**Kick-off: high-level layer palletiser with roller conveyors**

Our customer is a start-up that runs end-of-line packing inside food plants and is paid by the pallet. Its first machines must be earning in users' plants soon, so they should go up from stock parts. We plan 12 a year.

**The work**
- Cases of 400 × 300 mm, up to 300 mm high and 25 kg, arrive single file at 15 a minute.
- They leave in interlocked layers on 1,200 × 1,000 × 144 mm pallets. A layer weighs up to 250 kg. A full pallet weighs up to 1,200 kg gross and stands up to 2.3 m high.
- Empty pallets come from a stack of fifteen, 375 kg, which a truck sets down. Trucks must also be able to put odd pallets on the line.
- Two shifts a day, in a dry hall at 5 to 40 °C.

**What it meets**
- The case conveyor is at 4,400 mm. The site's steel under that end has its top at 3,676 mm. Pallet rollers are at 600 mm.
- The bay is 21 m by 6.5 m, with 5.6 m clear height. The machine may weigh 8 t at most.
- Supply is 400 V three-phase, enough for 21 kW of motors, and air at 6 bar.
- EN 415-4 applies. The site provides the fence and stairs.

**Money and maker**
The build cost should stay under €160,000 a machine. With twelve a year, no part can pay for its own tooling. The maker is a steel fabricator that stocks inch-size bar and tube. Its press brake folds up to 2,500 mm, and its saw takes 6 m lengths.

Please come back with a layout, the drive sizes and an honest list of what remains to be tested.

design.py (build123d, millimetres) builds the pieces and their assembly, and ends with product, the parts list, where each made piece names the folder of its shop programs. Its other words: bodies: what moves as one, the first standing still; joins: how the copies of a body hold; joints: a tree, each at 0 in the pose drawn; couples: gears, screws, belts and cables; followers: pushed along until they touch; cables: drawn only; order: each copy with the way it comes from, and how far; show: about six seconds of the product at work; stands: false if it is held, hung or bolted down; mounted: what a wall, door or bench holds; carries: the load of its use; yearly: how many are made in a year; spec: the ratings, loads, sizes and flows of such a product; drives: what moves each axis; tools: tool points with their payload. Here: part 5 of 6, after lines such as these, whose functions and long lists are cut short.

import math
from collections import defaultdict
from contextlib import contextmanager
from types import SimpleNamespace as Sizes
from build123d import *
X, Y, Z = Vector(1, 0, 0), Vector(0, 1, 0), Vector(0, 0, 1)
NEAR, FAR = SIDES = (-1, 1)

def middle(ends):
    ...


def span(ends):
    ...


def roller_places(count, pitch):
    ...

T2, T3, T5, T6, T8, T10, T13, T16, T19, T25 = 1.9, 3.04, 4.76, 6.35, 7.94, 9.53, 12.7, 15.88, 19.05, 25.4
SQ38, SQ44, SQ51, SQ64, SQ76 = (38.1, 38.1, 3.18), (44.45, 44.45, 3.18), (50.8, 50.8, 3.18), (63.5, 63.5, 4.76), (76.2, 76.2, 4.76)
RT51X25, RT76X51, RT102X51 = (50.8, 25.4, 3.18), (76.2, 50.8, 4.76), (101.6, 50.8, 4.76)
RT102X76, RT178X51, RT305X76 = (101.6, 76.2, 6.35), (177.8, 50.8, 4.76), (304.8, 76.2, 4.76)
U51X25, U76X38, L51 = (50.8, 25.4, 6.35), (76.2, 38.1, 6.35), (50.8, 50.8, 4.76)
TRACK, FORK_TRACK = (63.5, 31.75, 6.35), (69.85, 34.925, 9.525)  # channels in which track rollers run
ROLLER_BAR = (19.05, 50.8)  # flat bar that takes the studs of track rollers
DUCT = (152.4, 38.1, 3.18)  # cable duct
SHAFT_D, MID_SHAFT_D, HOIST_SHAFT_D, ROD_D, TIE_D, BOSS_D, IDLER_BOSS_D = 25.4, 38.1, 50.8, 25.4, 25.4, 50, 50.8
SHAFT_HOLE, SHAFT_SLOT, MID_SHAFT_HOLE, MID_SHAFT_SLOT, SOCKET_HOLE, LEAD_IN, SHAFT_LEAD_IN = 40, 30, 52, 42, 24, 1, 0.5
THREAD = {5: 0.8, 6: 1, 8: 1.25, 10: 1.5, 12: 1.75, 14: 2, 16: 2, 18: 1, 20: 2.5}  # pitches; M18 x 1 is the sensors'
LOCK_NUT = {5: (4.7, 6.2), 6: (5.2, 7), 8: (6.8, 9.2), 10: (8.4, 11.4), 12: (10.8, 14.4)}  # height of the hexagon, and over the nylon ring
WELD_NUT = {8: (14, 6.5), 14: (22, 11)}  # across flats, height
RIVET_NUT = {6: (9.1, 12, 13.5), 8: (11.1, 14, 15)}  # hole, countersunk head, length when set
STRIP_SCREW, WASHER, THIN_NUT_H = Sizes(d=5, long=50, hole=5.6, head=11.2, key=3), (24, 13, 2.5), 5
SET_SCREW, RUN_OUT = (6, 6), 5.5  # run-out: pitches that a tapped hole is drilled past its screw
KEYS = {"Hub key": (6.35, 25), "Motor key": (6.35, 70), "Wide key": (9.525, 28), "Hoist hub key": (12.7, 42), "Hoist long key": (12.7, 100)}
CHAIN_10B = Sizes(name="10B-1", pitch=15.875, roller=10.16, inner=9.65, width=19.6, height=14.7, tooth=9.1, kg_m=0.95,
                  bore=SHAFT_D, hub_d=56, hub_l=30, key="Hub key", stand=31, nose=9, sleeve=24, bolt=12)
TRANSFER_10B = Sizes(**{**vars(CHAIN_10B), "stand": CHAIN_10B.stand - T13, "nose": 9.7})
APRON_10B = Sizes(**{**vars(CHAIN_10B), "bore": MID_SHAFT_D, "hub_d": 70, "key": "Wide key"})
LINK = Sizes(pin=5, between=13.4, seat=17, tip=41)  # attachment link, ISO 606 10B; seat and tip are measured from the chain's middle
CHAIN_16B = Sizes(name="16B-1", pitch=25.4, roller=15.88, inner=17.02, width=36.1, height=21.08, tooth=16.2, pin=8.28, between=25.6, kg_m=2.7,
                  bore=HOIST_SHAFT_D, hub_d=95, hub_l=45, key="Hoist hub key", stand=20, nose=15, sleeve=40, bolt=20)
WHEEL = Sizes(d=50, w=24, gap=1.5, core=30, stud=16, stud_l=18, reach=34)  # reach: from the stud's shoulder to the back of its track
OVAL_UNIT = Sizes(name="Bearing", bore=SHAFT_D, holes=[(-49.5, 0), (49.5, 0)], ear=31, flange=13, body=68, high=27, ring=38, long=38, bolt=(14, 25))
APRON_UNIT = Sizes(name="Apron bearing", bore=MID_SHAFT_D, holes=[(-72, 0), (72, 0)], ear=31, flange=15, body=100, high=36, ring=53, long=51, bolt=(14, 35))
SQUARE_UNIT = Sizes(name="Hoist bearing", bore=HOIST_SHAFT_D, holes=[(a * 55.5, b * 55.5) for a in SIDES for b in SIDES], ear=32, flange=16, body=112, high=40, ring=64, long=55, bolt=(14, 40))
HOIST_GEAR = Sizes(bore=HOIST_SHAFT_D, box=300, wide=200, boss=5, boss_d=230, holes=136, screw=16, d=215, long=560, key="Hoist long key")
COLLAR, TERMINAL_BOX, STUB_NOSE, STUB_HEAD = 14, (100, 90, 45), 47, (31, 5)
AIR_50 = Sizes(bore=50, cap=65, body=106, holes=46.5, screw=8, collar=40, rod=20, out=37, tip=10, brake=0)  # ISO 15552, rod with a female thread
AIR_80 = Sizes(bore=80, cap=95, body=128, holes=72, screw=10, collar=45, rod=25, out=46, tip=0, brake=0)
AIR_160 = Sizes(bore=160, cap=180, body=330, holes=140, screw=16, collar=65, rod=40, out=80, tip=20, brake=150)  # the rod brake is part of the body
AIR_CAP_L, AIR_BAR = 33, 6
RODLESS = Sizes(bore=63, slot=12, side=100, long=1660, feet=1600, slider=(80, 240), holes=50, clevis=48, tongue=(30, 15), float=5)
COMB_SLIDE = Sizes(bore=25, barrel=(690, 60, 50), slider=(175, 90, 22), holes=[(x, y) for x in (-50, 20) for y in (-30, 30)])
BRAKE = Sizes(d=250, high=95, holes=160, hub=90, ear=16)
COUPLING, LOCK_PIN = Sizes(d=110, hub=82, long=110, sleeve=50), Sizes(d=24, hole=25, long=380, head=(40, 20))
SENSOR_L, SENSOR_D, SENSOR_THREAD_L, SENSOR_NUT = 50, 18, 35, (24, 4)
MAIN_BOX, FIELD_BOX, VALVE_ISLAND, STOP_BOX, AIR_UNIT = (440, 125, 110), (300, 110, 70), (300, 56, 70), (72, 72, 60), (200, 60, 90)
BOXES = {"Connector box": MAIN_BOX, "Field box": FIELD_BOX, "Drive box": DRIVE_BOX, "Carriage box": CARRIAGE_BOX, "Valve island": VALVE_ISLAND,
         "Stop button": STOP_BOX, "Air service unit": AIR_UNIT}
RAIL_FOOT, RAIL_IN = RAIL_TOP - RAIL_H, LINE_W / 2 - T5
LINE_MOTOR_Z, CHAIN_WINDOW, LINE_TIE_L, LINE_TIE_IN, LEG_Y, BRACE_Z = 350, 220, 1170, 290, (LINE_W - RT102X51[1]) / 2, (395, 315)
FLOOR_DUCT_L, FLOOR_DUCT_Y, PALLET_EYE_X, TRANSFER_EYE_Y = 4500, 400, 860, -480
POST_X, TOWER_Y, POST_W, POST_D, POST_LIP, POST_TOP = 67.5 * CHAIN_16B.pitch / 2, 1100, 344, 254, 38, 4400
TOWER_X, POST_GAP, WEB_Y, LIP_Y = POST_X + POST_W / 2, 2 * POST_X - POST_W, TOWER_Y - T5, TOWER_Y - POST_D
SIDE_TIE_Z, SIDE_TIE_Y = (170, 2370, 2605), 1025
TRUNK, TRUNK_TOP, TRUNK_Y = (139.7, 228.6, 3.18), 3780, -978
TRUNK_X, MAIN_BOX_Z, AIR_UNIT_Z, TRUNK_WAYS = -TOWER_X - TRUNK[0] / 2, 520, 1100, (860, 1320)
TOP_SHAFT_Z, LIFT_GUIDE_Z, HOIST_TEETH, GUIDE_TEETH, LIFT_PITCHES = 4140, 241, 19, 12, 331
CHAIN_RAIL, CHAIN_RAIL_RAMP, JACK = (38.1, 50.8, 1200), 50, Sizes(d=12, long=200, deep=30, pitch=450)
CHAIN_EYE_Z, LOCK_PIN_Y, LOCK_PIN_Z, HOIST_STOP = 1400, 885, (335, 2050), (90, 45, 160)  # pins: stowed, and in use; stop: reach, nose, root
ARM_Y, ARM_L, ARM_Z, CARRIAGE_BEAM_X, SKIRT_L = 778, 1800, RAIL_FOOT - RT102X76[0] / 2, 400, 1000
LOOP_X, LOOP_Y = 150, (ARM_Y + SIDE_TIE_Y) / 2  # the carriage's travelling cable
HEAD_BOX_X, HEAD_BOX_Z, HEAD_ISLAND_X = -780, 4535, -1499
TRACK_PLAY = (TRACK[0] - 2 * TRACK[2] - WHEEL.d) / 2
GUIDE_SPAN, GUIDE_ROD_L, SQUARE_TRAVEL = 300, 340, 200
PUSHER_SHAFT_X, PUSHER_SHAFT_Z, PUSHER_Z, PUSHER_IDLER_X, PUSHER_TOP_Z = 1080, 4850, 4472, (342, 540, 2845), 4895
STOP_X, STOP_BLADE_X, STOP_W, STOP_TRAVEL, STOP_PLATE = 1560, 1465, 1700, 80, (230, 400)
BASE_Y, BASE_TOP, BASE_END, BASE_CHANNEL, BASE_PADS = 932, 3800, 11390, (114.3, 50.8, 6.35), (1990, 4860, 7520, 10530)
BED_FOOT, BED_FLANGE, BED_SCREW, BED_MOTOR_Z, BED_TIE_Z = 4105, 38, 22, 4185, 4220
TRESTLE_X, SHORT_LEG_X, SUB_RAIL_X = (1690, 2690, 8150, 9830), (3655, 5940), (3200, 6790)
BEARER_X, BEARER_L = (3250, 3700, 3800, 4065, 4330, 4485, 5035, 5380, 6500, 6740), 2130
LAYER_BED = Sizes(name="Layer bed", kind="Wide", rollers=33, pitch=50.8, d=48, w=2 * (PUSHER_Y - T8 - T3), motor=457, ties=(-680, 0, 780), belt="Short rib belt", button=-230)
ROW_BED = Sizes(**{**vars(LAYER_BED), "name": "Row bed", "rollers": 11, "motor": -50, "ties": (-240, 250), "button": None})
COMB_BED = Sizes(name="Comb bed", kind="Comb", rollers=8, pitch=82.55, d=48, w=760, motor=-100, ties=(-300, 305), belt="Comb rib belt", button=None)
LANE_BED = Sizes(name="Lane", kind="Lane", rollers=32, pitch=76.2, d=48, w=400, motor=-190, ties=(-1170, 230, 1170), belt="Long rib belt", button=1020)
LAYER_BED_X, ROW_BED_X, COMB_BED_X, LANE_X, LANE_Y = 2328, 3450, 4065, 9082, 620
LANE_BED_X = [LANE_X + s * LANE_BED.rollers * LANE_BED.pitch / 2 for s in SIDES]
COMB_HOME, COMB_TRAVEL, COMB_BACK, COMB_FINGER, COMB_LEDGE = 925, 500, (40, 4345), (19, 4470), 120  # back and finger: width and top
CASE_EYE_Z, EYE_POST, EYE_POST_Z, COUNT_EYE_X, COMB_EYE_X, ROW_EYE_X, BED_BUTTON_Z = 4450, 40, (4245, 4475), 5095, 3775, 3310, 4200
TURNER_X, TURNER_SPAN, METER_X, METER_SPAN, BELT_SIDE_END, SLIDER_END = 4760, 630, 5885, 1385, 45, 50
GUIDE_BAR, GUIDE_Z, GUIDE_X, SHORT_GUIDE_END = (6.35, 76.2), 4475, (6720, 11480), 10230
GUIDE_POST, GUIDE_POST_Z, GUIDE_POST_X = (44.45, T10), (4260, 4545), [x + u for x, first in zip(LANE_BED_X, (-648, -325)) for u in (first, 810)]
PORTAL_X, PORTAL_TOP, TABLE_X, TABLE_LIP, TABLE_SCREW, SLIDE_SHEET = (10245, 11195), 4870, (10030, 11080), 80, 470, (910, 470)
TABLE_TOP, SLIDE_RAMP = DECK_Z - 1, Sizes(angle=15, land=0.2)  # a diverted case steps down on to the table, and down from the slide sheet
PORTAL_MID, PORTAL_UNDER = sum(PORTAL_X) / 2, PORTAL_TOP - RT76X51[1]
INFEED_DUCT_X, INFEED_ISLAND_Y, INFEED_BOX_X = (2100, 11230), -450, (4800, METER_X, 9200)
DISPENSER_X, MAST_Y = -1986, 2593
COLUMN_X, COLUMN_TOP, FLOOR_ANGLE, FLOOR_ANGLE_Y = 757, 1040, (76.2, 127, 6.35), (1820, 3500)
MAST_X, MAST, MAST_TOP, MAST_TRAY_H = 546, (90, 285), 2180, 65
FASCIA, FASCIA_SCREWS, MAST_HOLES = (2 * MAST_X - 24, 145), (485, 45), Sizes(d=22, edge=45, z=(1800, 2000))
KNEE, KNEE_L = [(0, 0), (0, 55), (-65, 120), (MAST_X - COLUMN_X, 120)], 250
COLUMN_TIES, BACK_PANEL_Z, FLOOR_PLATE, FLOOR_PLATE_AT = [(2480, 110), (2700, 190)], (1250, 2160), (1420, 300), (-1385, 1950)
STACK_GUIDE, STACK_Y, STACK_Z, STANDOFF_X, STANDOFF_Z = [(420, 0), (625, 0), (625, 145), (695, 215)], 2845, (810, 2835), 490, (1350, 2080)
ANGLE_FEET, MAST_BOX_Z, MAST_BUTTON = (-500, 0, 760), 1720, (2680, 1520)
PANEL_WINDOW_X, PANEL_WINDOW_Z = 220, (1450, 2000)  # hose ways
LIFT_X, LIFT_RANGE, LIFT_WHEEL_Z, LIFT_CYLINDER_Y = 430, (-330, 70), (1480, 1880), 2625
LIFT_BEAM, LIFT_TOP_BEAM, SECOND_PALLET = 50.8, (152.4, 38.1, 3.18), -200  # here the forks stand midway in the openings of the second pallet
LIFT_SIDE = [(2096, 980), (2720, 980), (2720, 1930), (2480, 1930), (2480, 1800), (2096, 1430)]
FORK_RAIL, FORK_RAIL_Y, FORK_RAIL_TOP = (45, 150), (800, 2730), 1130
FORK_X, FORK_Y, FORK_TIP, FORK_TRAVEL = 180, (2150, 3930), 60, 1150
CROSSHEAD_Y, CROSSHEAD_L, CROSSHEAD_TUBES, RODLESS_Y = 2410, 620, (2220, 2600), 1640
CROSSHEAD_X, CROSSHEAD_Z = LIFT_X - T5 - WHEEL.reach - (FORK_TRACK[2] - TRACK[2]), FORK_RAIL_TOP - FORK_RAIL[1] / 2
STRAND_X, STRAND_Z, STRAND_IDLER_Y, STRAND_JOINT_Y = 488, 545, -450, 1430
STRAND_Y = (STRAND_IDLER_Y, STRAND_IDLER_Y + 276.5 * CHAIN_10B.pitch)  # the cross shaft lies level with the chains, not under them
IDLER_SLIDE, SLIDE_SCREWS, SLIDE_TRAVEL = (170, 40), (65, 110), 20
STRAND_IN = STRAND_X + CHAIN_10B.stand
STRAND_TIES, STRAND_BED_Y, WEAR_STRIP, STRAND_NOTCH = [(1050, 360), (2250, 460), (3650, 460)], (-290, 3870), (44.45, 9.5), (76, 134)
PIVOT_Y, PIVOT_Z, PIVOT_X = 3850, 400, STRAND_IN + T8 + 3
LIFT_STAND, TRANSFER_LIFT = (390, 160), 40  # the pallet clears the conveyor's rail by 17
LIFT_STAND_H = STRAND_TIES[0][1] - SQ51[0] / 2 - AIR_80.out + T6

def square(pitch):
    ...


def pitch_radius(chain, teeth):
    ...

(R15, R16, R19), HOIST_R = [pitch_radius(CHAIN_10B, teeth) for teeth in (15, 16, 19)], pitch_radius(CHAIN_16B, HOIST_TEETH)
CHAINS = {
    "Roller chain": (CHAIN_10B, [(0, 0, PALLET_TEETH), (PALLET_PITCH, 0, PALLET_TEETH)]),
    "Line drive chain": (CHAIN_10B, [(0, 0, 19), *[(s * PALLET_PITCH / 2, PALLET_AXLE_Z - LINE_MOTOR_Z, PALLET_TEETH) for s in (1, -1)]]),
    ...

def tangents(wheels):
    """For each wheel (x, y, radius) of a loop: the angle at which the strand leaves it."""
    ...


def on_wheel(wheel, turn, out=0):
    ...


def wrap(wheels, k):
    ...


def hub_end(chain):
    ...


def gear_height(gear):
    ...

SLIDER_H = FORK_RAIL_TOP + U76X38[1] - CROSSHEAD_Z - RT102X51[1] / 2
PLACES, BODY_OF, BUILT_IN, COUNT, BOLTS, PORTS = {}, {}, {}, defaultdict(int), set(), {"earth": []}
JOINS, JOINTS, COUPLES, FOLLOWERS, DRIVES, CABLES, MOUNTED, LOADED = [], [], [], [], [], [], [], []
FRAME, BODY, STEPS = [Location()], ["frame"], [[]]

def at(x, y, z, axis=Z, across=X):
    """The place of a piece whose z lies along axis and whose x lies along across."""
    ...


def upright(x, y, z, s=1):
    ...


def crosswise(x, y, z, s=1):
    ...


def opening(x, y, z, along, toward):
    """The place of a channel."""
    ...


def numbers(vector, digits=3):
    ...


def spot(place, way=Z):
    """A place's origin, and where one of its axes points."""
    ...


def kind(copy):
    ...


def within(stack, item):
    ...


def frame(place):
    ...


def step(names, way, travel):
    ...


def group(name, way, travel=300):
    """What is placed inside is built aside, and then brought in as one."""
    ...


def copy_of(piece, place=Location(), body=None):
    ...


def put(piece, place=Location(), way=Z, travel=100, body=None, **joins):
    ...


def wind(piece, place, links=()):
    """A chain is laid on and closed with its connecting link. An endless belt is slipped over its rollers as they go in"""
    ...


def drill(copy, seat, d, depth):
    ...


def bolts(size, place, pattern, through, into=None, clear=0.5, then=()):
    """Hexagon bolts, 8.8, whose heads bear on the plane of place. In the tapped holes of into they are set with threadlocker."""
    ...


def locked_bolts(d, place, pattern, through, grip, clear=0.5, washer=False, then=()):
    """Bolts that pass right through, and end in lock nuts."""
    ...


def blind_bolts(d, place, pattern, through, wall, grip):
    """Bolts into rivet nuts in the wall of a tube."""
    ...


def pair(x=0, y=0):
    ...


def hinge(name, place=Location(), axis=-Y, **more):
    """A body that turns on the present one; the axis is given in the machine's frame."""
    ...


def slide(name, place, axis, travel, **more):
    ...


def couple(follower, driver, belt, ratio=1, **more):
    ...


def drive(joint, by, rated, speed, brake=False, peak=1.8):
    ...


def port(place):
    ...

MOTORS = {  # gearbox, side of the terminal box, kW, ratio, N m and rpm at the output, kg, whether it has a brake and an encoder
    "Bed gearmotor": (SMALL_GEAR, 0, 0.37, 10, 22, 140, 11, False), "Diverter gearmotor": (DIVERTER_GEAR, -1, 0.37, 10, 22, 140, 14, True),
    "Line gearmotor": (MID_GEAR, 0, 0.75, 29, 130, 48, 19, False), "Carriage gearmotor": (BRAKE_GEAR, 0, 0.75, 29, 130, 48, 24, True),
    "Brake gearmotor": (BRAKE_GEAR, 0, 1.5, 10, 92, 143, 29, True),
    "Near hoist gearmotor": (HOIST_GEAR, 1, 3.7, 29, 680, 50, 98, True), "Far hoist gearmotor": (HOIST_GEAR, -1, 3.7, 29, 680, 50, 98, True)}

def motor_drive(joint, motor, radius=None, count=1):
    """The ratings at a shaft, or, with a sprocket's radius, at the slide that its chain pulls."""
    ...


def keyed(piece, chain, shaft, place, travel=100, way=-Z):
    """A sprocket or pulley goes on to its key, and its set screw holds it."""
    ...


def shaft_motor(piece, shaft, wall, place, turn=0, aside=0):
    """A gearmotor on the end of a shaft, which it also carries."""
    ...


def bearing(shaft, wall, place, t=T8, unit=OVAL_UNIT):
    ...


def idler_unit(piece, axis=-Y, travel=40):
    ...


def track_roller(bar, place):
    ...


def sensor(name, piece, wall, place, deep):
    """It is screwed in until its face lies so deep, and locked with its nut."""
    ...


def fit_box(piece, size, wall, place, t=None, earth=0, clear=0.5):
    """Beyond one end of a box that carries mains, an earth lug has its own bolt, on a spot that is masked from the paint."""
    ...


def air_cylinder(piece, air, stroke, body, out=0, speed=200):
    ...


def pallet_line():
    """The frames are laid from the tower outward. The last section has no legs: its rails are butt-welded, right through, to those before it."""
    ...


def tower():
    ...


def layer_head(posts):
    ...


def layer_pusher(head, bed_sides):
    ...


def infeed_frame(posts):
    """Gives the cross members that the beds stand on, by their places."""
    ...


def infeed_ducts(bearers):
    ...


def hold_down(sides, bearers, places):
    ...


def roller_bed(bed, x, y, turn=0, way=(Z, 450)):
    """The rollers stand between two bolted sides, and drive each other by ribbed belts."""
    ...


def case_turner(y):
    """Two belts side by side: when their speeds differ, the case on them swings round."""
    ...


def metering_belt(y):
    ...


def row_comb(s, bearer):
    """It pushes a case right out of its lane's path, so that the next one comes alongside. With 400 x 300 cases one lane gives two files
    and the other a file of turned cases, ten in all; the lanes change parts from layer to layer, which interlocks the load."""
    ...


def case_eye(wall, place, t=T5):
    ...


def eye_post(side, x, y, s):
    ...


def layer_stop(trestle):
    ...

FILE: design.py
def lane_guide(y, out, sides, end=GUIDE_X[1]):
    places = [x for x in GUIDE_POST_X if x < end]
    with group("lane guide", X, 4800):
        bar = put("Lane guide" if end == GUIDE_X[1] else "Short lane guide", crosswise((GUIDE_X[0] + end) / 2, y - out * GUIDE_BAR[0] / 2, GUIDE_Z))
        posts = [put("Guide post", at(x, y + out * GUIDE_POST[1] / 2, middle(GUIDE_POST_Z)), out * Y, weld=[bar]) for x in places]
    for x, one in zip(places, posts):
        locked_bolts(8, at(x, y + out * GUIDE_POST[1], GUIDE_POST_Z[0] + 45, out * Y), pair(y=25), [one, sides[x > middle(LANE_BED_X)]], GUIDE_POST[1] + T5)
    return posts


def infeed(posts):
    """Eyes see each case at the diverter, in the queue, in the gap that opens after the metering belt, at the comb, and as its row goes on to the layer bed."""
    bearers, inner_sides, edge = infeed_frame(posts), {}, LANE_Y - LANE_BED.w / 2
    for s in SIDES:
        row_comb(s, bearers[COMB_BED_X])
    infeed_ducts(bearers)
    layer_stop(bearers[TRESTLE_X[0]])
    layer_sides = roller_bed(LAYER_BED, LAYER_BED_X, 0)
    hold_down(layer_sides, bearers, TRESTLE_X[:2])
    row_sides = roller_bed(ROW_BED, ROW_BED_X, 0)
    hold_down(row_sides, bearers, BEARER_X[:2])
    eye_post(row_sides[1], ROW_EYE_X, ROW_BED.w / 2, FAR)
    for s in SIDES:
        turn, outside = 90 - 90 * s, s * (LANE_Y + COMB_BED.w / 2)  # the motors of these beds lie between the lanes
        comb_sides = roller_bed(COMB_BED, COMB_BED_X, s * LANE_Y, turn)
        hold_down(comb_sides, bearers, BEARER_X[2:5:2])
        case_eye(comb_sides[1], upright(COMB_EYE_X, outside, CASE_EYE_Z, -s))
        turner_sides = case_turner(s * LANE_Y)
        hold_down(turner_sides, bearers, BEARER_X[5:7])
        eye_post(turner_sides[s > 0], COUNT_EYE_X, outside, s)
        hold_down(metering_belt(s * LANE_Y), bearers, BEARER_X[7:9])
        first = roller_bed(LANE_BED, LANE_BED_X[0], s * LANE_Y, turn)
        hold_down(first, bearers, (BEARER_X[9], TRESTLE_X[2]))
        second = roller_bed(LANE_BED, LANE_BED_X[1], s * LANE_Y, turn, (X, 2450))
        hold_down(second, bearers, (TRESTLE_X[3], PORTAL_X[1]))
        outer = lane_guide(s * (edge + LANE_BED.w), s, (first[1], second[1]))
        inner = lane_guide(s * edge, -s, (first[0], second[0]), SHORT_GUIDE_END)
        case_eye(inner[0], at(GUIDE_POST_X[0], s * (edge - GUIDE_POST[1]), GUIDE_POST_Z[1] - 20, -s * Y), GUIDE_POST[1])
        inner_sides[s] = second[0]
    case_eye(outer[-1], at(GUIDE_POST_X[-1], edge + LANE_BED.w + GUIDE_POST[1], GUIDE_POST_Z[1] - 20, Y), GUIDE_POST[1])
    with group("diverter table", [Z * 260, X * 1500]):
        table = put("Diverter table", at(middle(TABLE_X), edge, TABLE_TOP, X, -Z))
        put("Slide sheet", at(TABLE_X[1] - SLIDE_SHEET[0] / 2 - 10, SLIDE_SHEET[1] / 2 - edge + 15, TABLE_TOP + T2 / 2), weld=[table])
    for s in SIDES:
        locked_bolts(8, at(middle(TABLE_X), s * (edge - T3), TABLE_TOP - 60, -s * Y), pair(TABLE_SCREW), [table, inner_sides[s]], T3 + T5)
    return dict(zip(SIDES, layer_sides))


# ---- Pallet dispenser and chain transfer

def dispenser_mast():
    sides, caps, ties, back = [], {}, [], MAST_Y + MAST[1] / 2
    for s in SIDES:
        column = put("Column", at(s * (COLUMN_X - RT305X76[1] / 2), MAST_Y, (COLUMN_TOP - T6 + SQ44[0]) / 2, Z, Y), X, weld=ties)
        top = put("Column cap", at(s * (COLUMN_X - RT305X76[1] / 2), MAST_Y, COLUMN_TOP - T6 / 2, Z, Y), weld=[column])
        if not ties:
            ties = [put("Column tie", at(0, y, z, X, Z), X, weld=[column]) for y, z in COLUMN_TIES]
        foot = put("Floor angle", upright(s * COLUMN_X, middle(FLOOR_ANGLE_Y), SQ44[0], s), s * X, weld=[column])
        MOUNTED.extend(put("Angle foot", crosswise(s * (COLUMN_X + FLOOR_ANGLE[0] / 2), middle(FLOOR_ANGLE_Y) + y, SQ44[0] / 2), -Z, weld=[foot]) for y in ANGLE_FEET)
        sides.append(put("Mast side", at(s * MAST_X, MAST_Y - s * MAST[1] / 2, (COLUMN_TOP + MAST_TOP - T13) / 2, Z, -s * X)))
        knee = put("Knee", upright(s * COLUMN_X, MAST_Y, COLUMN_TOP, s), s * X, weld=[top, sides[-1]])
        for a in SIDES:
            put("Knee gusset", upright(s * COLUMN_X, MAST_Y + a * (KNEE_L + T6) / 2, COLUMN_TOP, s), a * Y, weld=[top, knee, sides[-1]])
        put("Mast track", opening(s * (MAST_X - T5), MAST_Y, (COLUMN_TOP + MAST_TOP) / 2, Z, -s * X), -s * X, weld=sides[-1:])
        caps[s] = put("Mast cap", at(s * (MAST_X - MAST[0] / 2), MAST_Y, MAST_TOP - T13 / 2, Z, -s * X), weld=sides[-1:])
    panel = put("Mast panel", upright(0, back + T3 / 2, middle(BACK_PANEL_Z)), Y, weld=sides)
    guides = []
    for s in SIDES:
        standoffs = [put("Guide standoff", upright(s * STANDOFF_X, (back + T3 + STACK_Y) / 2, z), Y, weld=[panel]) for z in STANDOFF_Z]
        guides.append(put("Stack guide", at(s * STACK_GUIDE[1][0], STACK_Y, middle(STACK_Z), s * Z, s * X), Y, weld=standoffs))
    put("Guide top bar", crosswise(0, STACK_Y - SQ38[0] / 2, STACK_Z[1] - 35), -Y, weld=guides)
    return sides, caps, panel


def forks():
    with within(BODY, slide("forks", Pos(0, CROSSHEAD_Y, CROSSHEAD_Z), Y, (-FORK_TRAVEL, 0))), group("forks", -Y, 2000):
        bars = {NEAR: put("Crosshead bar", upright(ROLLER_BAR[0] / 2 - CROSSHEAD_X, CROSSHEAD_Y, CROSSHEAD_Z, -1))}
        tubes = [put("Crosshead tube", crosswise(0, y, CROSSHEAD_Z), X, weld=[bars[NEAR]]) for y in CROSSHEAD_TUBES]
        bars[FAR] = put("Crosshead bar", upright(CROSSHEAD_X - ROLLER_BAR[0] / 2, CROSSHEAD_Y, CROSSHEAD_Z), X, weld=tubes)
        for s in SIDES:
            put("Fork", upright(s * FORK_X, FORK_Y[0], CROSSHEAD_Z - RT102X51[1], -1), -Z, weld=tubes)
        for s in SIDES:
            for a in SIDES:
                track_roller(bars[s], crosswise(s * CROSSHEAD_X, CROSSHEAD_Y + a * (CROSSHEAD_L / 2 - 30), CROSSHEAD_Z, s))
    return tubes[0]


def dispenser_lift(rod_end):
    with within(BODY, slide("dispenser lift", Pos(0, MAST_Y, rod_end), Z, LIFT_RANGE)), group("dispenser lift", Z, 1900):
        plates = [put("Lift side", crosswise(-LIFT_X - T8 / 2, MAST_Y, FORK_RAIL_TOP))]
        beams = [put("Lift top beam", at(0, LIFT_SIDE[3][0] + LIFT_TOP_BEAM[1] / 2 + 4, LIFT_SIDE[3][1] - 82, X, Z), X, weld=plates),
                 put("Lift beam", crosswise(0, LIFT_CYLINDER_Y, rod_end - LIFT_BEAM / 2), X, weld=plates)]
        plates.append(put("Lift side", crosswise(LIFT_X + T8 / 2, MAST_Y, FORK_RAIL_TOP), X, weld=beams))
        rails, bosses = [], {}
        for s, plate in zip(SIDES, plates):
            rails.append(put("Fork rail", upright(s * LIFT_X, middle(FORK_RAIL_Y), FORK_RAIL_TOP, -s), -s * X, weld=[plate]))
            put("Fork track", opening(s * (LIFT_X - T5), middle(FORK_RAIL_Y), CROSSHEAD_Z + TRACK_PLAY, Y, -s * X), -s * X, weld=rails[-1:])
            bosses.update({(s, z): put("Wheel boss", crosswise(s * (LIFT_X + T8), MAST_Y, z, s), s * X, weld=[plate]) for z in LIFT_WHEEL_Z})
        bars = [put("Cylinder bar", opening(0, RODLESS_Y + a * RODLESS.feet / 2, FORK_RAIL_TOP + U76X38[1], X, -Z), weld=rails) for a in SIDES]
        for (s, z), boss in bosses.items():
            track_roller(boss, crosswise(s * (MAST_X - T5 - WHEEL.reach), MAST_Y, z, s))
    with within(BODY, "dispenser lift"):
        crosshead, seat = forks(), FORK_RAIL_TOP + U76X38[1]
        unit = [copy_of("Fork cylinder", Pos(0, RODLESS_Y, seat)), *[copy_of("Fork cylinder " + part, Pos(0, CROSSHEAD_TUBES[0], seat - SLIDER_H), "forks") for part in ("slider", "clevis")]]
        step(unit, Z, 120)
        for a, bar in zip(SIDES, bars):
            bolts((10, 20), at(0, RODLESS_Y + a * RODLESS.feet / 2, seat - U76X38[2], -Z), pair(RODLESS.holes / 2), [bar], unit[0], clear=40)
        with within(BODY, "forks"):
            bolts((10, 20), at(0, CROSSHEAD_TUBES[0], seat - SLIDER_H - RT102X51[2], -Z), pair(RODLESS.holes / 2), [crosshead], unit[2], clear=60)
        for x, _ in pair(RODLESS.holes / 2):  # the socket passes the lower wall
            drill(crosshead, at(x, CROSSHEAD_TUBES[0], CROSSHEAD_Z - RT102X51[1] / 2, -Z), SOCKET_HOLE, 10)
        PORTS["forks"] = [port(Pos(x, RODLESS_Y + RODLESS.feet / 2, seat + RODLESS.side)) for x, _ in pair(25)]
    drive("forks", unit[:2], AIR_BAR / 10 * math.pi / 4 * RODLESS.bore ** 2, 150, peak=1)
    return beams[1]


def dispenser():
    stroke = span(LIFT_RANGE)
    face = MAST_TOP - AIR_160.body - stroke
    rod_end = face - AIR_160.out - LIFT_RANGE[1]
    MOUNTED.append(put("Floor plate", at(*FLOOR_PLATE_AT, T6 / 2)))
    with group("dispenser", Z):
        (sides, caps, panel), back = dispenser_mast(), MAST_Y + MAST[1] / 2 + T3
        fit_box("Valve island", VALVE_ISLAND, panel, upright(PANEL_WINDOW_X, back, MAST_BOX_Z, -1), T3)
        PORTS["dispenser box"] = fit_box("Field box", FIELD_BOX, panel, upright(-PANEL_WINDOW_X, back, MAST_BOX_Z, -1), T3, earth=-1)
        PORTS["dispenser button"] = socket(fit_box("Stop button", STOP_BOX, sides[1], at(MAST_X, *MAST_BUTTON, X, Z)), Y)
        for z in PANEL_WINDOW_Z:
            put("Panel edge trim", upright(PANEL_WINDOW_X, back, z), Y, 20)
        beam = dispenser_lift(rod_end)
        with frame(at(0, LIFT_CYLINDER_Y, face, -Z, Y)):
            barrel, rod = air_cylinder("Lift cylinder", AIR_160, stroke, "dispenser lift", LIFT_RANGE[1], speed=100)
        with within(BODY, "dispenser lift"):
            bolts((20, 80), at(0, LIFT_CYLINDER_Y, rod_end - LIFT_BEAM, -Z), [(0, 0)], [beam], rod, then=[X * 250, Y * -90, Z * 60, Y * -800])
        tray = put("Mast tray", at(0, MAST_Y - MAST[1] / 2, MAST_TOP, X, Z))
        bolts((AIR_160.screw, 35), at(0, LIFT_CYLINDER_Y, MAST_TOP + T6), square(AIR_160.holes), [tray], barrel)
        for s in SIDES:
            bolts((12, 20), at(s * (MAST_X - MAST[0] / 2), MAST_Y, MAST_TOP + T6), pair(y=85), [tray], caps[s])
        front, z = MAST_Y - MAST[1] / 2, MAST_TOP - T13 - FASCIA[1] / 2
        fascia = put("Mast fascia", upright(0, front - T3 / 2, z), -Y)
        for s, side in zip(SIDES, sides):
            blind_bolts(6, upright(s * FASCIA_SCREWS[0], front - T3, z), pair(y=FASCIA_SCREWS[1]), [fascia], side, T3)
        sensor("stack low", "Photo eye", "Stack guide-2", upright(STACK_GUIDE[1][0] - 45, STACK_Y, STACK_Z[0] + 90), T5 - 0.3)


def transfer_idler(wall, place):
    """The rollers leave no room for a nut, so the idler stands on a slide that takes up the chain."""
    with frame(place):
        plate = put("Idler slide", Pos(0, 0, -TRANSFER_10B.stand - T13 / 2))
        bolts((8, 25), Pos(0, 0, -TRANSFER_10B.stand), [(x, 0) for x in SLIDE_SCREWS], [], wall)
        wheel = idler_unit("Transfer idler", X)
        bolts((12, 40), Pos(0, 0, TRANSFER_10B.nose), [(0, 0)], [], plate)
    return wheel


def chain_transfer():
    """Two chains carry the lowest pallet under the mast and over the rollers; tipping them down sets it on the rollers."""
    lift_y = STRAND_TIES[0][0]
    with group("transfer lift", Z):
        stand = put("Lift stand", upright(0, lift_y, 0))
        with frame(at(0, lift_y, LIFT_STAND_H - T6)):
            barrel, rod = air_cylinder("Transfer cylinder", AIR_80, TRANSFER_LIFT, slide("transfer lift", Location(), Z, (0, TRANSFER_LIFT)), speed=100)
            bolts((10, 20), Pos(0, 0, T6), square(AIR_80.holes), [stand], barrel)
    MOUNTED.append(stand)
    tilt = hinge("transfer tilt", Pos(0, PIVOT_Y, PIVOT_Z), -X, range=(0, math.degrees(TRANSFER_LIFT / (PIVOT_Y - lift_y - AIR_80.rod))))
    with group("transfer", [Z * 140, Y * 4200]):
        with within(BODY, tilt):
            front, rear, beds, ties, bed_top = {}, {}, {}, [], STRAND_Z + R15 - CHAIN_10B.height / 2 - WEAR_STRIP[1]
            for s, piece in zip(SIDES, ("Rear strand plate", "Strand motor plate")):
                with group("strand", X):
                    front[s] = put("Front strand plate", crosswise(s * (STRAND_IN + T8 / 2), STRAND_Y[0], STRAND_Z))
                    rear[s] = put(piece, crosswise(s * (STRAND_IN + T8 / 2), STRAND_Y[1], STRAND_Z), Y, weld=[front[s]])
                    beds[s] = put("Strand bed", upright(s * (STRAND_IN - SQ44[0] / 2), middle(STRAND_BED_Y), bed_top - SQ44[0] / 2, s), -s * X, weld=[front[s], rear[s]])
                if not ties:
                    ties = [put("Strand tie", crosswise(0, y, z), X) for y, z in STRAND_TIES]
                JOINS.extend([tie, (front if y < STRAND_JOINT_Y else rear)[s], "weld"] for tie, (y, _) in zip(ties, STRAND_TIES))
            pivot = put("Pivot shaft", crosswise(0, PIVOT_Y, PIVOT_Z), X, 1200, weld=rear.values())
            for s, bed in beds.items():
                for y in roller_places(2, span(STRAND_BED_Y) / 2):
                    with frame(upright(s * (STRAND_IN - SQ44[0] / 2), middle(STRAND_BED_Y) + y, bed_top, s)):
                        strip = put("Wear strip", way=Y)
                        bolts((5, 16), at(WEAR_STRIP[0] / 4, WEAR_STRIP[1] - 0.5, 0, Y), [(0, v) for v in roller_places(5, 500)], [strip], bed)
            body = hinge("transfer chains", Pos(0, STRAND_Y[1], STRAND_Z), X)
            with group("transfer shaft", Z):
                shaft = put("Transfer shaft", crosswise(0, STRAND_Y[1], STRAND_Z), body=body)
                wheels = {s: keyed("Sprocket 15", CHAIN_10B, shaft, at(s * STRAND_X, STRAND_Y[1], STRAND_Z, -s * X, Y), 240) for s in SIDES}
            bearing(shaft, rear[NEAR], crosswise(-STRAND_IN - T8, STRAND_Y[1], STRAND_Z, -1))
            idlers = {s: transfer_idler(front[s], at(s * STRAND_X, STRAND_Y[0], STRAND_Z, -s * X, Y)) for s in SIDES}
        for s in SIDES:
            with group("transfer leg", s * X):
                leg = put("Transfer leg", crosswise(s * (PIVOT_X + T13 / 2), PIVOT_Y, T6))
                MOUNTED.append(put("Transfer foot", at(s * (PIVOT_X - 20), PIVOT_Y - 175, T6 / 2), -Z, weld=[leg]))
            bearing(pivot, leg, crosswise(s * (PIVOT_X + T13), PIVOT_Y, PIVOT_Z, s), T13)
        with within(BODY, tilt):
            motor = shaft_motor("Line gearmotor", shaft, rear[FAR], crosswise(STRAND_IN + T8, STRAND_Y[1], STRAND_Z))
            for s in SIDES:
                couple(idlers[s], wheels[s], wind("Transfer chain", crosswise(s * STRAND_X, STRAND_Y[1], STRAND_Z)))
    motor_drive(body, motor)
    PORTS["transfer motor"] = PORTS[motor[0]]
    FOLLOWERS.append({"joint": tilt, "between": [ties[0], rod], "toward": -1})


# ---- Cables and hoses, tied along the members that they follow

FEED_D, MOTOR_D, SIGNAL_D, EARTH_D, AIR_MAIN_D, HOSE_D = 16, 9, 5, 6, 10, 8
SHEATHS = {AIR_MAIN_D: "#4a5568 plastic", HOSE_D: "#4a5568 plastic", EARTH_D: "#8fb82e plastic"}
RISER_Y = -960  # the motor bracket's web stands between these cables and the drive chain
SQUARERS, COMBS = ("front squarer", "near squarer", "far squarer"), ("near comb", "far comb")


def wire(d, start, end, *legs):
    """From port to port. A leg is an axis with the coordinate to go to, or the body that carries the cable from there on."""
    body, path, last = start[0], [(start[0], Vector(start[1]))], Vector(end[2])
    for leg in (*legs, end[0], *[(axis, axis.dot(Vector(end[1]))) for axis in sorted((X, Y, Z), key=lambda axis: abs(axis.dot(last)))]):
        if isinstance(leg, str):
            body = leg
        elif abs(move := leg[1] - leg[0].dot(path[-1][1])) > 0.01:
            path.append((body, path[-1][1] + leg[0] * move))
    through, radius = [start], 3.5 * d
    for k, ((body_a, a), (body_b, b)) in enumerate(zip(path, path[1:])):
        way = (b - a).normalized()
        ends = [(body_a, a + way * radius)] * (k > 0) + [(body_b, b - way * radius)] * (k < len(path) - 2)
        if (b - a).length < len(ends) * radius + 2:
            ends = [(body_b, (a + b) / 2)] * ((b - a).length > 1.7 * radius)
        through += [(body, numbers(point, 1), numbers(way)) for body, point in ends]
    CABLES.append({"d": d, "finish": SHEATHS.get(d, "black rubber"), "through": [*through, (*end[:2], numbers(-last))]})


def shifted(end, shift):
    return end[0], numbers(Vector(end[1]) + shift), end[2]


def socket(box, way, shift=Vector()):
    """A plug on that face of a box which looks this way."""
    size = BOXES[kind(box)]
    half = abs(Vector(spot(PLACES[box], Vector(size) / 2)[1]).dot(way))
    return BODY_OF[box], numbers((PLACES[box] * Pos(0, 0, size[2] / 2)).position + way * half + shift), numbers(way)


def air_lines(joint):
    """Two hoses, and the lead of the reed switches."""
    front, rear = PORTS[joint]
    return enumerate([(HOSE_D, front), (HOSE_D, rear), (SIGNAL_D, shifted(front, (Vector(rear[1]) - Vector(front[1])) / 2 - Vector(front[2]) * 2 * (joint not in ("forks", *COMBS))))])


def tower_wiring():
    """The four feeds plug into the top of the connector box, and enter the trunk by the lined window above it."""
    main, air, over = "Connector box-1", "Air service unit-1", TRUNK_TOP + 60
    near, far = PORTS["Near hoist gearmotor-1"], PORTS["Far hoist gearmotor-1"]

    def feed(a, b, end, *legs):
        wire(FEED_D, socket(main, Z, Vector(27 * a, 27 * b)), end, (Z, TRUNK_WAYS[0] + 16 * b), *legs)
    feed(-1, 1, near, (Y, -930), (Z, 1600), (X, -1140), (Z, 3000), (Y, -1010), (Z, over), (X, -1500), (Z, near[1][2]))
    feed(1, 1, far, (Y, -930), (Z, 1600), (X, -1060), (Z, over), (Y, -780), (Z, 4116), (X, -965), (Y, 745), (X, -1070), (Z, over), (X, -1500), (Z, far[1][2]))
    feed(-1, -1, socket(PORTS["infeed boxes"][0], -X, Z * -10), (Y, -990), (Z, 1600), (X, TRUNK_X), (Z, 2500), (Y, RISER_Y), (Z, 4602), (X, 1305), (Z, 3900),
         (Y, -250), (X, 1950), (Y, 0), (Z, BED_FOOT + DUCT[2] + FIELD_BOX[2] / 2 - 10))
    feed(1, -1, socket("Field box-1", -X, Vector(0, 12, -32)), (Y, -1040), (Z, 1600), (X, -1066), (Z, 2500), (Y, RISER_Y), (Z, HEAD_BOX_Z - 32))
    wire(AIR_MAIN_D, socket(air, Z, X * -10), socket("Valve island-1", -Y, X * 14), (Z, TRUNK_WAYS[1]), (Y, -1022), (Z, 1600), (X, -1117), (Z, 2500), (Y, RISER_Y), (Z, 4470),
         (X, -1210), (Z, 4645), (Y, -1112), (X, HEAD_ISLAND_X + 14))
    wire(AIR_MAIN_D, socket(air, Z, X * 10), socket("Valve island-2", -Z, Y * -120), (Z, TRUNK_WAYS[1]), (Y, -1008), (Z, 1600), (X, -1083), (Z, 2500), (Y, RISER_Y), (Z, 4585),
         (X, 1275), (Z, 3930), (Y, INFEED_ISLAND_Y - 120))
    wire(SIGNAL_D, socket(main, -X, Z * 180), socket(air, -X), (X, -1185), (Z, AIR_UNIT_Z))  # to the dump valve
    limit, eyes = PORTS["hoist limit"], [PORTS["lift chain", a * POST_X, NEAR] for a in SIDES]
    wire(SIGNAL_D, socket(main, Z), limit, (Z, TRUNK_WAYS[0]), (Y, -1065), (Z, over), (Y, -1105), (X, -975), (Z, limit[1][2]), (Y, -1170))
    low_limit = PORTS["hoist low limit"]
    wire(SIGNAL_D, socket(main, -X, Vector(0, -25, low_limit[1][2] - MAIN_BOX_Z)), low_limit, (X, -1186), (Y, -1170))
    for k, (end, z, y) in enumerate([(socket("Stop button-2", -Z, Vector(-22, 20)), 205, -1110), (eyes[1], 220, -1170), (eyes[0], 760, -1170), (socket("Stop button-1", -Z), 700, -1130)]):
        wire(SIGNAL_D, socket(main, -X, Z * (50 * k - 100)), end, (X, -1180 - 6 * min(k, 3 - k)), (Z, z), (Y, y))


def floor_wiring():
    """The cables drop from the front of the connector box, and run in the floor ducts."""
    def drop(k, d, end, *legs, ducted=True):
        start = socket("Connector box-1", Y, Vector(15 * (3 * k % 7) - 45, 0, 23 * k - 205))
        wire(d, start, end, (Y, start[1][1] + 50 + 25 * (k // 7)), (Z, 10 + 10 * (k // 7)), *[(Y, FLOOR_DUCT_Y - 65 + 10 * (k % 14))] * ducted, *legs)
    for k, end in enumerate(PORTS["line"]):
        x, y, _ = end[1]
        drop(k, MOTOR_D, end) if y < 0 else drop(k, SIGNAL_D, end, (X, x + 100), (Z, 70), (Y, y + 30))
    drop(9, MOTOR_D, PORTS["brake"], (X, TOWER_X + 15), (Z, 90), (Y, TOWER_Y + 8), (Z, 260), (X, POST_X), (Z, 3900))
    # The carriage's flat travelling cable hangs in a loop between two wedge clamps, 85 clear of the arm and of the side ties
    drop(10, MOTOR_D, socket("Carriage box-1", -X), (X, 665), (Z, 90), (Y, 985), (Z, SIDE_TIE_Z[2] - 90), (X, LOOP_X), (Y, LOOP_Y), (Z, SIDE_TIE_Z[1] - 150),
         "hoist", (Z, 90), (X, -LOOP_X), (Z, 345), (X, -SKIRT_L / 2 - 40), (Y, ARM_Y - 70), (X, -LOOP_X - 50), (Z, ARM_Z))
    drop(11, SIGNAL_D, PORTS["pallet across"], (X, PORTS["pallet across"][1][0]), (Z, 70))
    for k, a in enumerate(SIDES, 12):
        drop(k, SIGNAL_D, PORTS["lift chain", a * POST_X, FAR], (X, a * POST_X - POST_W / 2 - 30), (Z, 70), (Y, TOWER_Y + 10), (Z, 260), (X, a * POST_X - 30), (Z, CHAIN_EYE_Z), (Y, TOWER_Y + 70))
    for k, name in enumerate(("hoist low", "hoist slow", "hoist high")):
        x, _, z = PORTS[name][1]
        drop(14 + k, SIGNAL_D, PORTS[name], (X, x - 150 - 6 * k), (Z, 70), (Y, TOWER_Y + 4), (Z, 280 + 8 * k), (X, x - 70 - 8 * k), (Z, z), (Y, TOWER_Y + 68))
    drop(17, FEED_D, socket(PORTS["dispenser box"], -Z, Vector(120, -15)), (Y, 2753.5), (Z, 12), (X, DISPENSER_X + 720), (Z, 1590), ducted=False)
    wire(AIR_MAIN_D, socket("Air service unit-1", Y), socket("Valve island-3", X, Y * 20), (Y, -625), (Z, 56), (Y, 2793.5), (Z, 260), (X, DISPENSER_X + 740), (Z, MAST_BOX_Z))
    motor, *eyes = PORTS["carriage"]
    wire(MOTOR_D, socket("Carriage box-1", -Z), shifted(motor, Z * -20), (Z, LINE_MOTOR_Z - 20), (Y, -200))
    for a, eye in zip(SIDES, eyes):
        wire(SIGNAL_D, socket("Carriage box-1", Z, X * 45 * a), eye, (Z, RAIL_FOOT + 25), (Y, eye[1][1] + 30))


def head_wiring():
    box, island = "Field box-1", "Valve island-1"
    wire(MOTOR_D, socket(box, -X, Z * 35), PORTS["apron motor"], (X, -1190), (Y, -1170))
    wire(SIGNAL_D, socket(box, -X, Vector(0, -20, 16)), socket(island, -Y, Vector(-14, 0, -15)), (X, -1170), (Y, -1112), (Z, 4630), (X, HEAD_ISLAND_X - 14))
    wire(MOTOR_D, socket(box, X, Vector(0, -18, 36)), PORTS["pusher motor"], (X, 1400), (Y, -1170), (Z, PUSHER_SHAFT_Z))
    wire(SIGNAL_D, socket(box, X, Vector(0, -22, 16)), PORTS["head button"], (X, 1370), (Y, PORTS["head button"][1][1]))
    wire(SIGNAL_D, socket(box, X, Vector(0, -22, -32)), PORTS["load top"], (X, 1375), (Z, PORTS["load top"][1][2]), (Y, -1175))
    wire(SIGNAL_D, socket(box, X, Vector(0, 12, -35)), PORTS["apron shut"], (X, -500), (Y, -910), (Z, PORTS["apron shut"][1][2]))
    for k, eye in enumerate(PORTS["pusher eyes"]):
        wire(SIGNAL_D, socket(box, Y, Vector(120 - 40 * k, 0, 8 * k - 5)), eye, (Y, -995))
    for k, (d, end) in air_lines("front squarer"):
        wire(d, socket(island, X, Y * (60 + 10 * k)), end, (X, -1250), (Z, 4408))
    for s, joint in zip(SIDES, ("near squarer", "far squarer")):
        for k, (d, end) in air_lines(joint):
            wire(d, socket(island, X, Y * s * (130 - 10 * k)), end, (X, 10 * k - 1430), (Y, s * (912 - 10 * k)), (X, -960), (Z, 4545 + 10 * k))


def infeed_lead(d, start, end, over):
    """Along the duct at this height, and then across between the bearers."""
    (x, y, z), way, s, under = end[1], Vector(end[2]), math.copysign(1, end[1][1]), BED_FOOT - 12
    if z > PORTAL_UNDER - TRACK[0]:  # up a leg of the portal
        wire(d, start, end, (Z, over), (X, PORTAL_X[1] + 70 + 30 * way.X), (Z, under), (Y, s * BASE_Y + 25 * way.Y), (Z, z))
    elif way.Y == -s:
        wire(d, start, end, (Z, over), (X, x), *[(Z, over + 35), (Y, y - 45 * s)] * (z > over))
    else:  # under the bed to its outside
        across = next(u for u in (x, x + 80) if all(abs(u - bearer) > 35 for bearer in BEARER_X))
        wire(d, start, end, (Z, over), (X, across), (Z, BED_MOTOR_Z - 20), (Y, s * 110), (Z, under), (Y, y + 62 * way.Y), *[(Z, z)] * (across != x))


def infeed_wiring():
    """The feed is looped from box to box; the plugs stand on their lids, 40 apart."""
    boxes, island = PORTS["infeed boxes"], "Valve island-2"
    leads = sorted([(MOTOR_D, end) for end in PORTS["infeed motors"]] + [(SIGNAL_D, end) for end in PORTS["infeed inputs"]], key=lambda lead: lead[1][1][1])
    reaches = (0, TURNER_X - TURNER_SPAN / 2 - 20, LANE_BED_X[0] - 1200, math.inf)
    for n, (box, x) in enumerate(zip(boxes, INFEED_BOX_X)):
        for way, (low, high) in zip(SIDES, ((reaches[n], min(x, reaches[n + 1])), (x, reaches[n + 1]))):
            for k, (d, end) in enumerate(lead for lead in leads if low < lead[1][1][0] < high):
                infeed_lead(d, socket(box, Z, Vector(way * (20 + 38 * (k % 4)), 12 * k - 42)), end, BED_TIE_Z + 45 + 20 * (x == METER_X))
    for box, after in zip(boxes, boxes[1:]):
        wire(FEED_D, socket(box, X, Z * (FIELD_BOX[2] - BOXES[kind(box)][2]) / 2), socket(after, -X, Z * (FIELD_BOX[2] - BOXES[kind(after)][2]) / 2))
    wire(SIGNAL_D, socket(boxes[0], -X, Vector(0, -38, -20)), socket(island, X, Y * 130), (X, 2050), (Z, BED_FOOT - SQ64[0] / 2))
    for k, (d, end) in air_lines("stop blade"):
        wire(d, socket(island, -Z, Y * (130 - 12 * k)), end, (Z, 3860), (X, 1490 - 10 * k), (Z, end[1][2]))
    for s, joint in zip(SIDES, COMBS):
        for k, (d, end) in air_lines(joint):
            wire(d, socket(island, X, Y * (40 * s + 10 * k - 65)), end, (X, 1850), (Z, 3995), (Y, s * 400 + 10 * k), (X, COMB_BED_X + s * (70 + 10 * k)), (Z, end[1][2]), (Y, end[1][1]))


def dispenser_wiring():
    box, island, column = PORTS["dispenser box"], "Valve island-3", DISPENSER_X + 700
    wire(SIGNAL_D, socket(box, X), socket(island, -X))
    wire(SIGNAL_D, socket(box, -Z, X * 10), PORTS["stack low"], (Z, 1570))
    wire(SIGNAL_D, socket(box, -Z, Vector(-30, -15)), PORTS["dispenser button"], (Z, MAST_BUTTON[1]))
    wire(MOTOR_D, socket(box, -Z, Vector(60, -20)), PORTS["transfer motor"], (Z, 1560), (X, column), (Z, 8), (Y, 3700), (X, column + 70), (Y, PORTS["transfer motor"][1][1]))
    for k, (d, end) in air_lines("transfer lift"):
        wire(d, socket(island, -Z, Vector(130, 10 * k)), end, (Z, 1630), (X, column - 12 - 10 * k), (Z, 8), (Y, 1150 + 10 * k))
    for k, (d, end) in [*air_lines("dispenser lift"), (3, (HOSE_D, PORTS["rod brake"]))]:
        wire(d, socket(island, Z, X * (10 * k - 15)), end, (Z, PANEL_WINDOW_Z[1]), (Y, LIFT_CYLINDER_Y))
    for k, (d, end) in air_lines("forks"):  # a hanging loop follows the lift
        wire(d, socket(island, -Z, Vector(10 * k - 15, 20)), end, (Z, PANEL_WINDOW_Z[0]), (Y, 2705), "dispenser lift", (Z, 1130), (Y, 2540), (Z, 1310 + 10 * k), (Y, end[1][1]))


def wiring():
    for part in (tower_wiring, floor_wiring, head_wiring, infeed_wiring, dispenser_wiring):
        part()
    for ends in PORTS["earth"]:
        wire(EARTH_D, *ends)


def lay_out():
    posts = tower()
    head = layer_head(posts)
    layer_pusher(head, infeed(posts))
    pallet_line()
    with frame(Pos(DISPENSER_X, 0, 0)):
        dispenser()
        chain_transfer()
    wiring()


def copies(piece, shape):
    return [place * shape for name, place in PLACES.items() if kind(name) == piece]


lay_out()


def female(d, start, end):
    return {"male": False, "d": d, "pitch": THREAD[d], "from": start, "to": end}


def male(d, length):
    return {"male": True, "d": d, "pitch": THREAD[d], "from": (0, 0, 0), "to": (0, 0, -length)}


def side_thread(bore, outside, z):
    return [female(SET_SCREW[0], (0, outside / 2, z), (0, bore / 2, z))]


def made(piece, material, finish):
    return {"folder": piece.lower().replace(" ", "_").replace("-", "_"), "material": material, "finish": finish}


def bought(name, grams, finish="steel", material="steel", threads=()):
    return {"bought": name, "grams": round(grams), "finish": finish, "material": material, **({"threads": list(threads)} if threads else {})}


def gearmotor_pieces(piece):
    gear, side, kw, ratio, torque, rpm, kg, braked = MOTORS[piece]
    name = f"right-angle hollow-shaft gear motor 400 V {kw} kW, {ratio}:1, {torque} N m, {rpm} rpm, IP55, with thermal protector"
    name += ", inverter in the terminal box" * (gear is not HOIST_GEAR) + ", brake and encoder" * braked
    name += {1: ", terminal box right", -1: ", terminal box left"}.get(side, "")
    holes = [female(gear.screw, (x, y, 0), (x, y, 2.5 * gear.screw)) for x, y in square(gear.holes)]
    shaft = 0.0096 * gear.bore ** 2 * gear_height(gear)
    return {piece: bought(name, 1000 * kg - shaft, MOTOR_PAINT, "cast iron", holes),
            piece + " shaft": bought(name, shaft, threads=side_thread(gear.bore, 1.6 * gear.bore, gear_height(gear) - COLLAR / 2))}


def cylinder_pieces(piece, air, stroke, kg):
    name = f"ISO 15552 air cylinder {air.bore} x {stroke}, 6 bar, with " + ("three reed switches and spring-applied rod brake" if air.brake else "two reed switches")
    holes = [female(air.screw, (x, y, z), (x, y, z + way * 2 * air.screw)) for x, y in square(air.holes) for z, way in ((0, -1), (-air.body - stroke, 1))]
    tip = [female(air.tip, (0, 0, 0), (0, 0, -2.5 * air.tip))] if air.tip else []
    rod = 0.0062 * air.rod ** 2 * (air.body + stroke)
    return {piece: bought(name, 1000 * kg - rod, "anodised aluminium", "aluminium", holes), piece + " rod": bought(name, rod, "chrome", threads=tip)}


def unit_pieces(name, *parts):
    return {piece: bought(name, *data) for piece, *data in parts}


def sprocket_piece(chain, teeth, grams):
    return bought(f"sprocket {chain.name}, {teeth} hardened teeth, bore {chain.bore} with keyway", grams, threads=side_thread(chain.bore, chain.hub_d, hub_end(chain) - 8))


def chain_piece(piece, chain, sprockets):
    wheels = [(x, y, pitch_radius(chain, teeth)) for x, y, teeth in sprockets]
    leaves = tangents(wheels)
    links = round(sum((on_wheel(wheels[k], leaves[k - 1]) - on_wheel(wheels[k - 1], leaves[k - 1])).length / chain.pitch + teeth * wrap(wheels, k) / math.tau
                      for k, (_, _, teeth) in enumerate(sprockets)))
    links, joint = (LIFT_PITCHES, "a connecting link at each end") if piece == "Lift chain" else (links, "offset link" if links % 2 else "connecting link")
    return bought(f"roller chain {chain.name}, {links} pitches, with {joint}", links * chain.pitch * chain.kg_m, "blackened steel")

def bearing_pieces(unit, name, grams):
    return unit_pieces(name, (unit.name + " housing", 0.8 * grams, "grey paint", "cast iron"),
                       (unit.name + " ring", 0.2 * grams, "bright steel", "bearing steel 100Cr6", side_thread(unit.bore, unit.ring, unit.long - 5)))


def roller_pieces(bed):
    """Where cases queue, the tube slips on its driven head at 6% of its load."""
    sort = "conveyor roller" if bed is COMB_BED else "accumulating (friction) conveyor roller"
    return unit_pieces(f"{sort} {bed.d} x {bed.w - 2 * T5:.0f} with ribbed-belt head, sealed ball bearings and spring-loaded 11 mm hexagon axle",
                       (bed.kind + " roller", 0.033 * bed.d * bed.w + 100, PALE), (bed.kind + " roller axle", 0.82 * bed.w, "zinc steel"))


STEEL, STRONG_STEEL, SHAFT_STEEL, STAINLESS = "mild steel S235", "structural steel S355", "steel C45", "stainless steel 304"
GREY, MOTOR_PAINT, PALE, ZINC = "#7f8090 paint", "#34363d paint", "#d2dad3 plastic", "zinc steel"
BOUGHT = {
    **{f"Bolt M{d}x{length}": {"bought": f"ISO4017 M{d}x{length}"} for d, length in sorted(BOLTS)},
    **{f"Lock nut M{d}": {"bought": f"ISO7040 M{d}"} for d in LOCK_NUT},
    **{f"Weld nut M{d}": bought(f"hexagon weld nut M{d}, DIN 929", 0.005 * flats ** 2 * high, threads=[female(d, (0, 0, 0), (0, 0, high))]) for d, (flats, high) in WELD_NUT.items()},
    **{f"Rivet nut M{d}": bought(f"blind rivet nut M{d}, countersunk head, knurled, wall 3 to 6.5", 0.003 * hole ** 2 * long, ZINC, threads=[female(d, (0, 0, d - long), (0, 0, -long))])
       for d, (hole, _, long) in RIVET_NUT.items()},
    "Nut M8": {"bought": "ISO4032 M8"},
    "Nut M12": {"bought": "ISO4032 M12"},
    "Thin nut M10": {"bought": "ISO4035 M10"},
    "Strip screw": {"bought": f"ISO10642 M{STRIP_SCREW.d}x{STRIP_SCREW.long}"},
    "Jack screw": {"bought": f"ROD M{JACK.d}x{JACK.long}"},
    "Washer M12": {"bought": "ISO7089 M12"},
    "Set screw": {"bought": "ISO4026 M6x6"},
    **{piece: bought(f"parallel key, square, {w} x {length}", 0.0075 * w * w * length) for piece, (w, length) in KEYS.items()},
    **{piece: chain_piece(piece, *loop) for piece, loop in CHAINS.items()},
    **{piece: entry for motor in MOTORS for piece, entry in gearmotor_pieces(motor).items()},
    "Sprocket 15": sprocket_piece(CHAIN_10B, 15, 600),
    "Sprocket 19": sprocket_piece(CHAIN_10B, 19, 780),
    "Apron sprocket": sprocket_piece(APRON_10B, 19, 850),
    "Attachment link": bought("attachment link 10B-1 with spacer and two extended pins, threaded M5", 45, "blackened steel",
                              threads=[{**female(LINK.pin, (x, 0, LINK.seat), (x, 0, LINK.tip)), "male": True} for x, _ in pair(CHAIN_10B.pitch / 2)]),
    "Coupling": bought("flexible curved-tooth gear coupling, 1100 N m, bores 38.1 and 50.8 with keyways", 4600, "bright steel",
                       threads=[*side_thread(MID_SHAFT_D, COUPLING.hub, 12 - COUPLING.long / 2), *side_thread(HOIST_SHAFT_D, COUPLING.hub, COUPLING.long / 2 - 12)]),
    "Lock pin": bought("hardened detent pin 24 x 380 with knob", 1500, ZINC),
    "Hoist sprocket": sprocket_piece(CHAIN_16B, HOIST_TEETH, 3200),
    **unit_pieces("idler sprocket 10B-1, 15 teeth, with sealed ball bearing", ("Idler 15", 300), ("Idler 15 sleeve", 100)),
    **unit_pieces("idler sprocket 10B-1, 16 teeth, with sealed ball bearing", ("Idler 16", 340), ("Idler 16 sleeve", 100)),
    **unit_pieces("idler sprocket 10B-1, 19 teeth, with sealed ball bearing", ("Idler 19", 480), ("Idler 19 sleeve", 100)),
    **unit_pieces("idler sprocket 16B-1, 19 teeth, with sealed ball bearing", ("Lift idler", 2200), ("Lift idler sleeve", 250)),
    **unit_pieces("idler sprocket 16B-1, 12 teeth, with sealed ball bearing", ("Lift guide", 900), ("Lift guide sleeve", 250)),
    **unit_pieces("idler sprocket 10B-1, 15 teeth, with sealed ball bearing and short sleeve", ("Transfer idler", 300), ("Transfer idler sleeve", 70)),
    **unit_pieces("pallet conveyor roller 76 x 1190 with double sprocket 10B-1, 15 teeth, sealed ball bearings and spring-loaded 17.5 mm hexagon axle",
                  ("Pallet roller", 7600, ZINC), ("Pallet roller axle", 2600, ZINC)),
    **roller_pieces(LAYER_BED), **roller_pieces(COMB_BED), **roller_pieces(LANE_BED),
    **unit_pieces("drum motor 76 x 367, crowned, 400 V 0.12 kW, 5 N m, 200 rpm, with thermal protector", ("Drum motor", 5450), ("Drum motor axle", 550)),
    **unit_pieces("idler drum 76 x 367, crowned, with sealed ball bearings", ("Turner drum", 1900), ("Turner drum axle", 550)),
    **unit_pieces("idler drum 76 x 367, crowned, with sealed ball bearings and long axle", ("Tail drum", 1900), ("Tail drum axle", 600)),
    **{piece: bought(f"elastic ribbed belt 4PJ, {length} long", length / 25, "black rubber", "rubber")
       for piece, length in (("Short rib belt", 210), ("Long rib belt", 258), ("Comb rib belt", 270), ("Bed drive belt", 550))},  # stretched 5% when fitted; the ribs are left out
    "Metering belt": bought("endless rough-top conveyor belt 350 x 3010", 4200, "black rubber", "rubber"),
    "Turning belt": bought("endless elastic conveyor belt 350 x 1460", 1800, PALE, "rubber"),  # stretched 3% when fitted
    "Track roller": bought("stud track roller 50 x 24, M16, with sealed needle bearing", 390, threads=[male(WHEEL.stud, WHEEL.stud_l)]),
    **bearing_pieces(OVAL_UNIT, "oval flanged bearing unit UCFL205-16, shaft 25.4", 600),
    **bearing_pieces(APRON_UNIT, "oval flanged bearing unit UCFL208-24, shaft 38.1", 1600),
    **bearing_pieces(SQUARE_UNIT, "square flanged bearing unit UCF210-32, shaft 50.8", 2400),
    **unit_pieces("spring-applied multi-disc safety brake 24 V 130 W, 1900 N m", ("Safety brake", 26000, MOTOR_PAINT),
                  ("Safety brake hub", 4000, "steel", "steel", side_thread(HOIST_SHAFT_D, BRAKE.hub, BRAKE.high + COLLAR / 2))),
    **cylinder_pieces("Long cylinder", AIR_50, SQUARE_TRAVEL, 2.3), **cylinder_pieces("Short cylinder", AIR_50, STOP_TRAVEL, 1.6),
    **unit_pieces(f"rodless air cylinder {COMB_SLIDE.bore} x {COMB_TRAVEL} with ball-bearing guide, 6 bar, with two reed switches", ("Comb cylinder", 3600, "anodised aluminium", "aluminium"),
                  ("Comb cylinder slider", 800, "anodised aluminium", "aluminium", [female(6, (x, y, 0), (x, y, -15)) for x, y in COMB_SLIDE.holes])),
    **cylinder_pieces("Transfer cylinder", AIR_80, TRANSFER_LIFT, 3), **cylinder_pieces("Lift cylinder", AIR_160, span(LIFT_RANGE), 38),
    **unit_pieces("rodless air cylinder 63 x 1150, 6 bar, with floating coupling and two reed switches",
                  ("Fork cylinder", 19000, "anodised aluminium", "aluminium", [female(10, (x, y, 0), (x, y, 25)) for x, _ in pair(RODLESS.holes / 2) for y, _ in pair(RODLESS.feet / 2)]),
                  ("Fork cylinder slider", 2400, "anodised aluminium", "aluminium"),
                  ("Fork cylinder clevis", 700, "anodised aluminium", "aluminium", [female(10, (x, 0, 0), (x, 0, 25)) for x, _ in pair(RODLESS.holes / 2)])),
    "Bush": bought("long square-flanged linear plain bearing 25.4 x 40 x 112, two self-lubricating liners", 330, "anodised aluminium", "aluminium"),
    "Stop ring": bought("polyurethane rubber buffer ring 32 x 16 on a steel sleeve, bore 12.2", 25, "black rubber", "rubber"),
    "Buffer": bought("polyurethane rubber buffer 70 x 60, 90 Shore A, M12", 350, "black rubber", "rubber", [male(12, 20)]),
    "Proximity switch": bought("inductive proximity sensor M18 x 1, flush, range 12, 24 V, with M12 socket", 60, "chrome", "brass", [male(SENSOR_D, -SENSOR_THREAD_L)]),
    "Photo eye": bought("photoelectric sensor M18 x 1, 24 V, with M12 socket", 60, "chrome", "brass", [male(SENSOR_D, -SENSOR_THREAD_L)]),
    "Sensor nut": bought("thin hexagon nut M18 x 1", 8, "chrome", "brass", [female(SENSOR_D, (0, 0, 0), (0, 0, SENSOR_NUT[1]))]),
    "Earth lug": bought("crimp ring terminal M6, 10 mm2, for the earth wire", 6, "tin", "copper, tinned"),
    **{piece: {**bought(f"rubber grommet strip for {t:.0f} mm sheet, 315 long", 15, "black rubber", "rubber"), "flexible": True} for piece, t in (("Beam edge trim", T5), ("Panel edge trim", T3), ("Trunk edge trim", TRUNK[2]))},
    "Glide tape": bought("self-adhesive nylon wear strip 3 x 50, 700 long", 120, "black plastic", "PA66"),
    "Connector box": bought("terminal box IP65 with keyed heavy-duty sockets, 400 V 63 A", 5500, GREY),
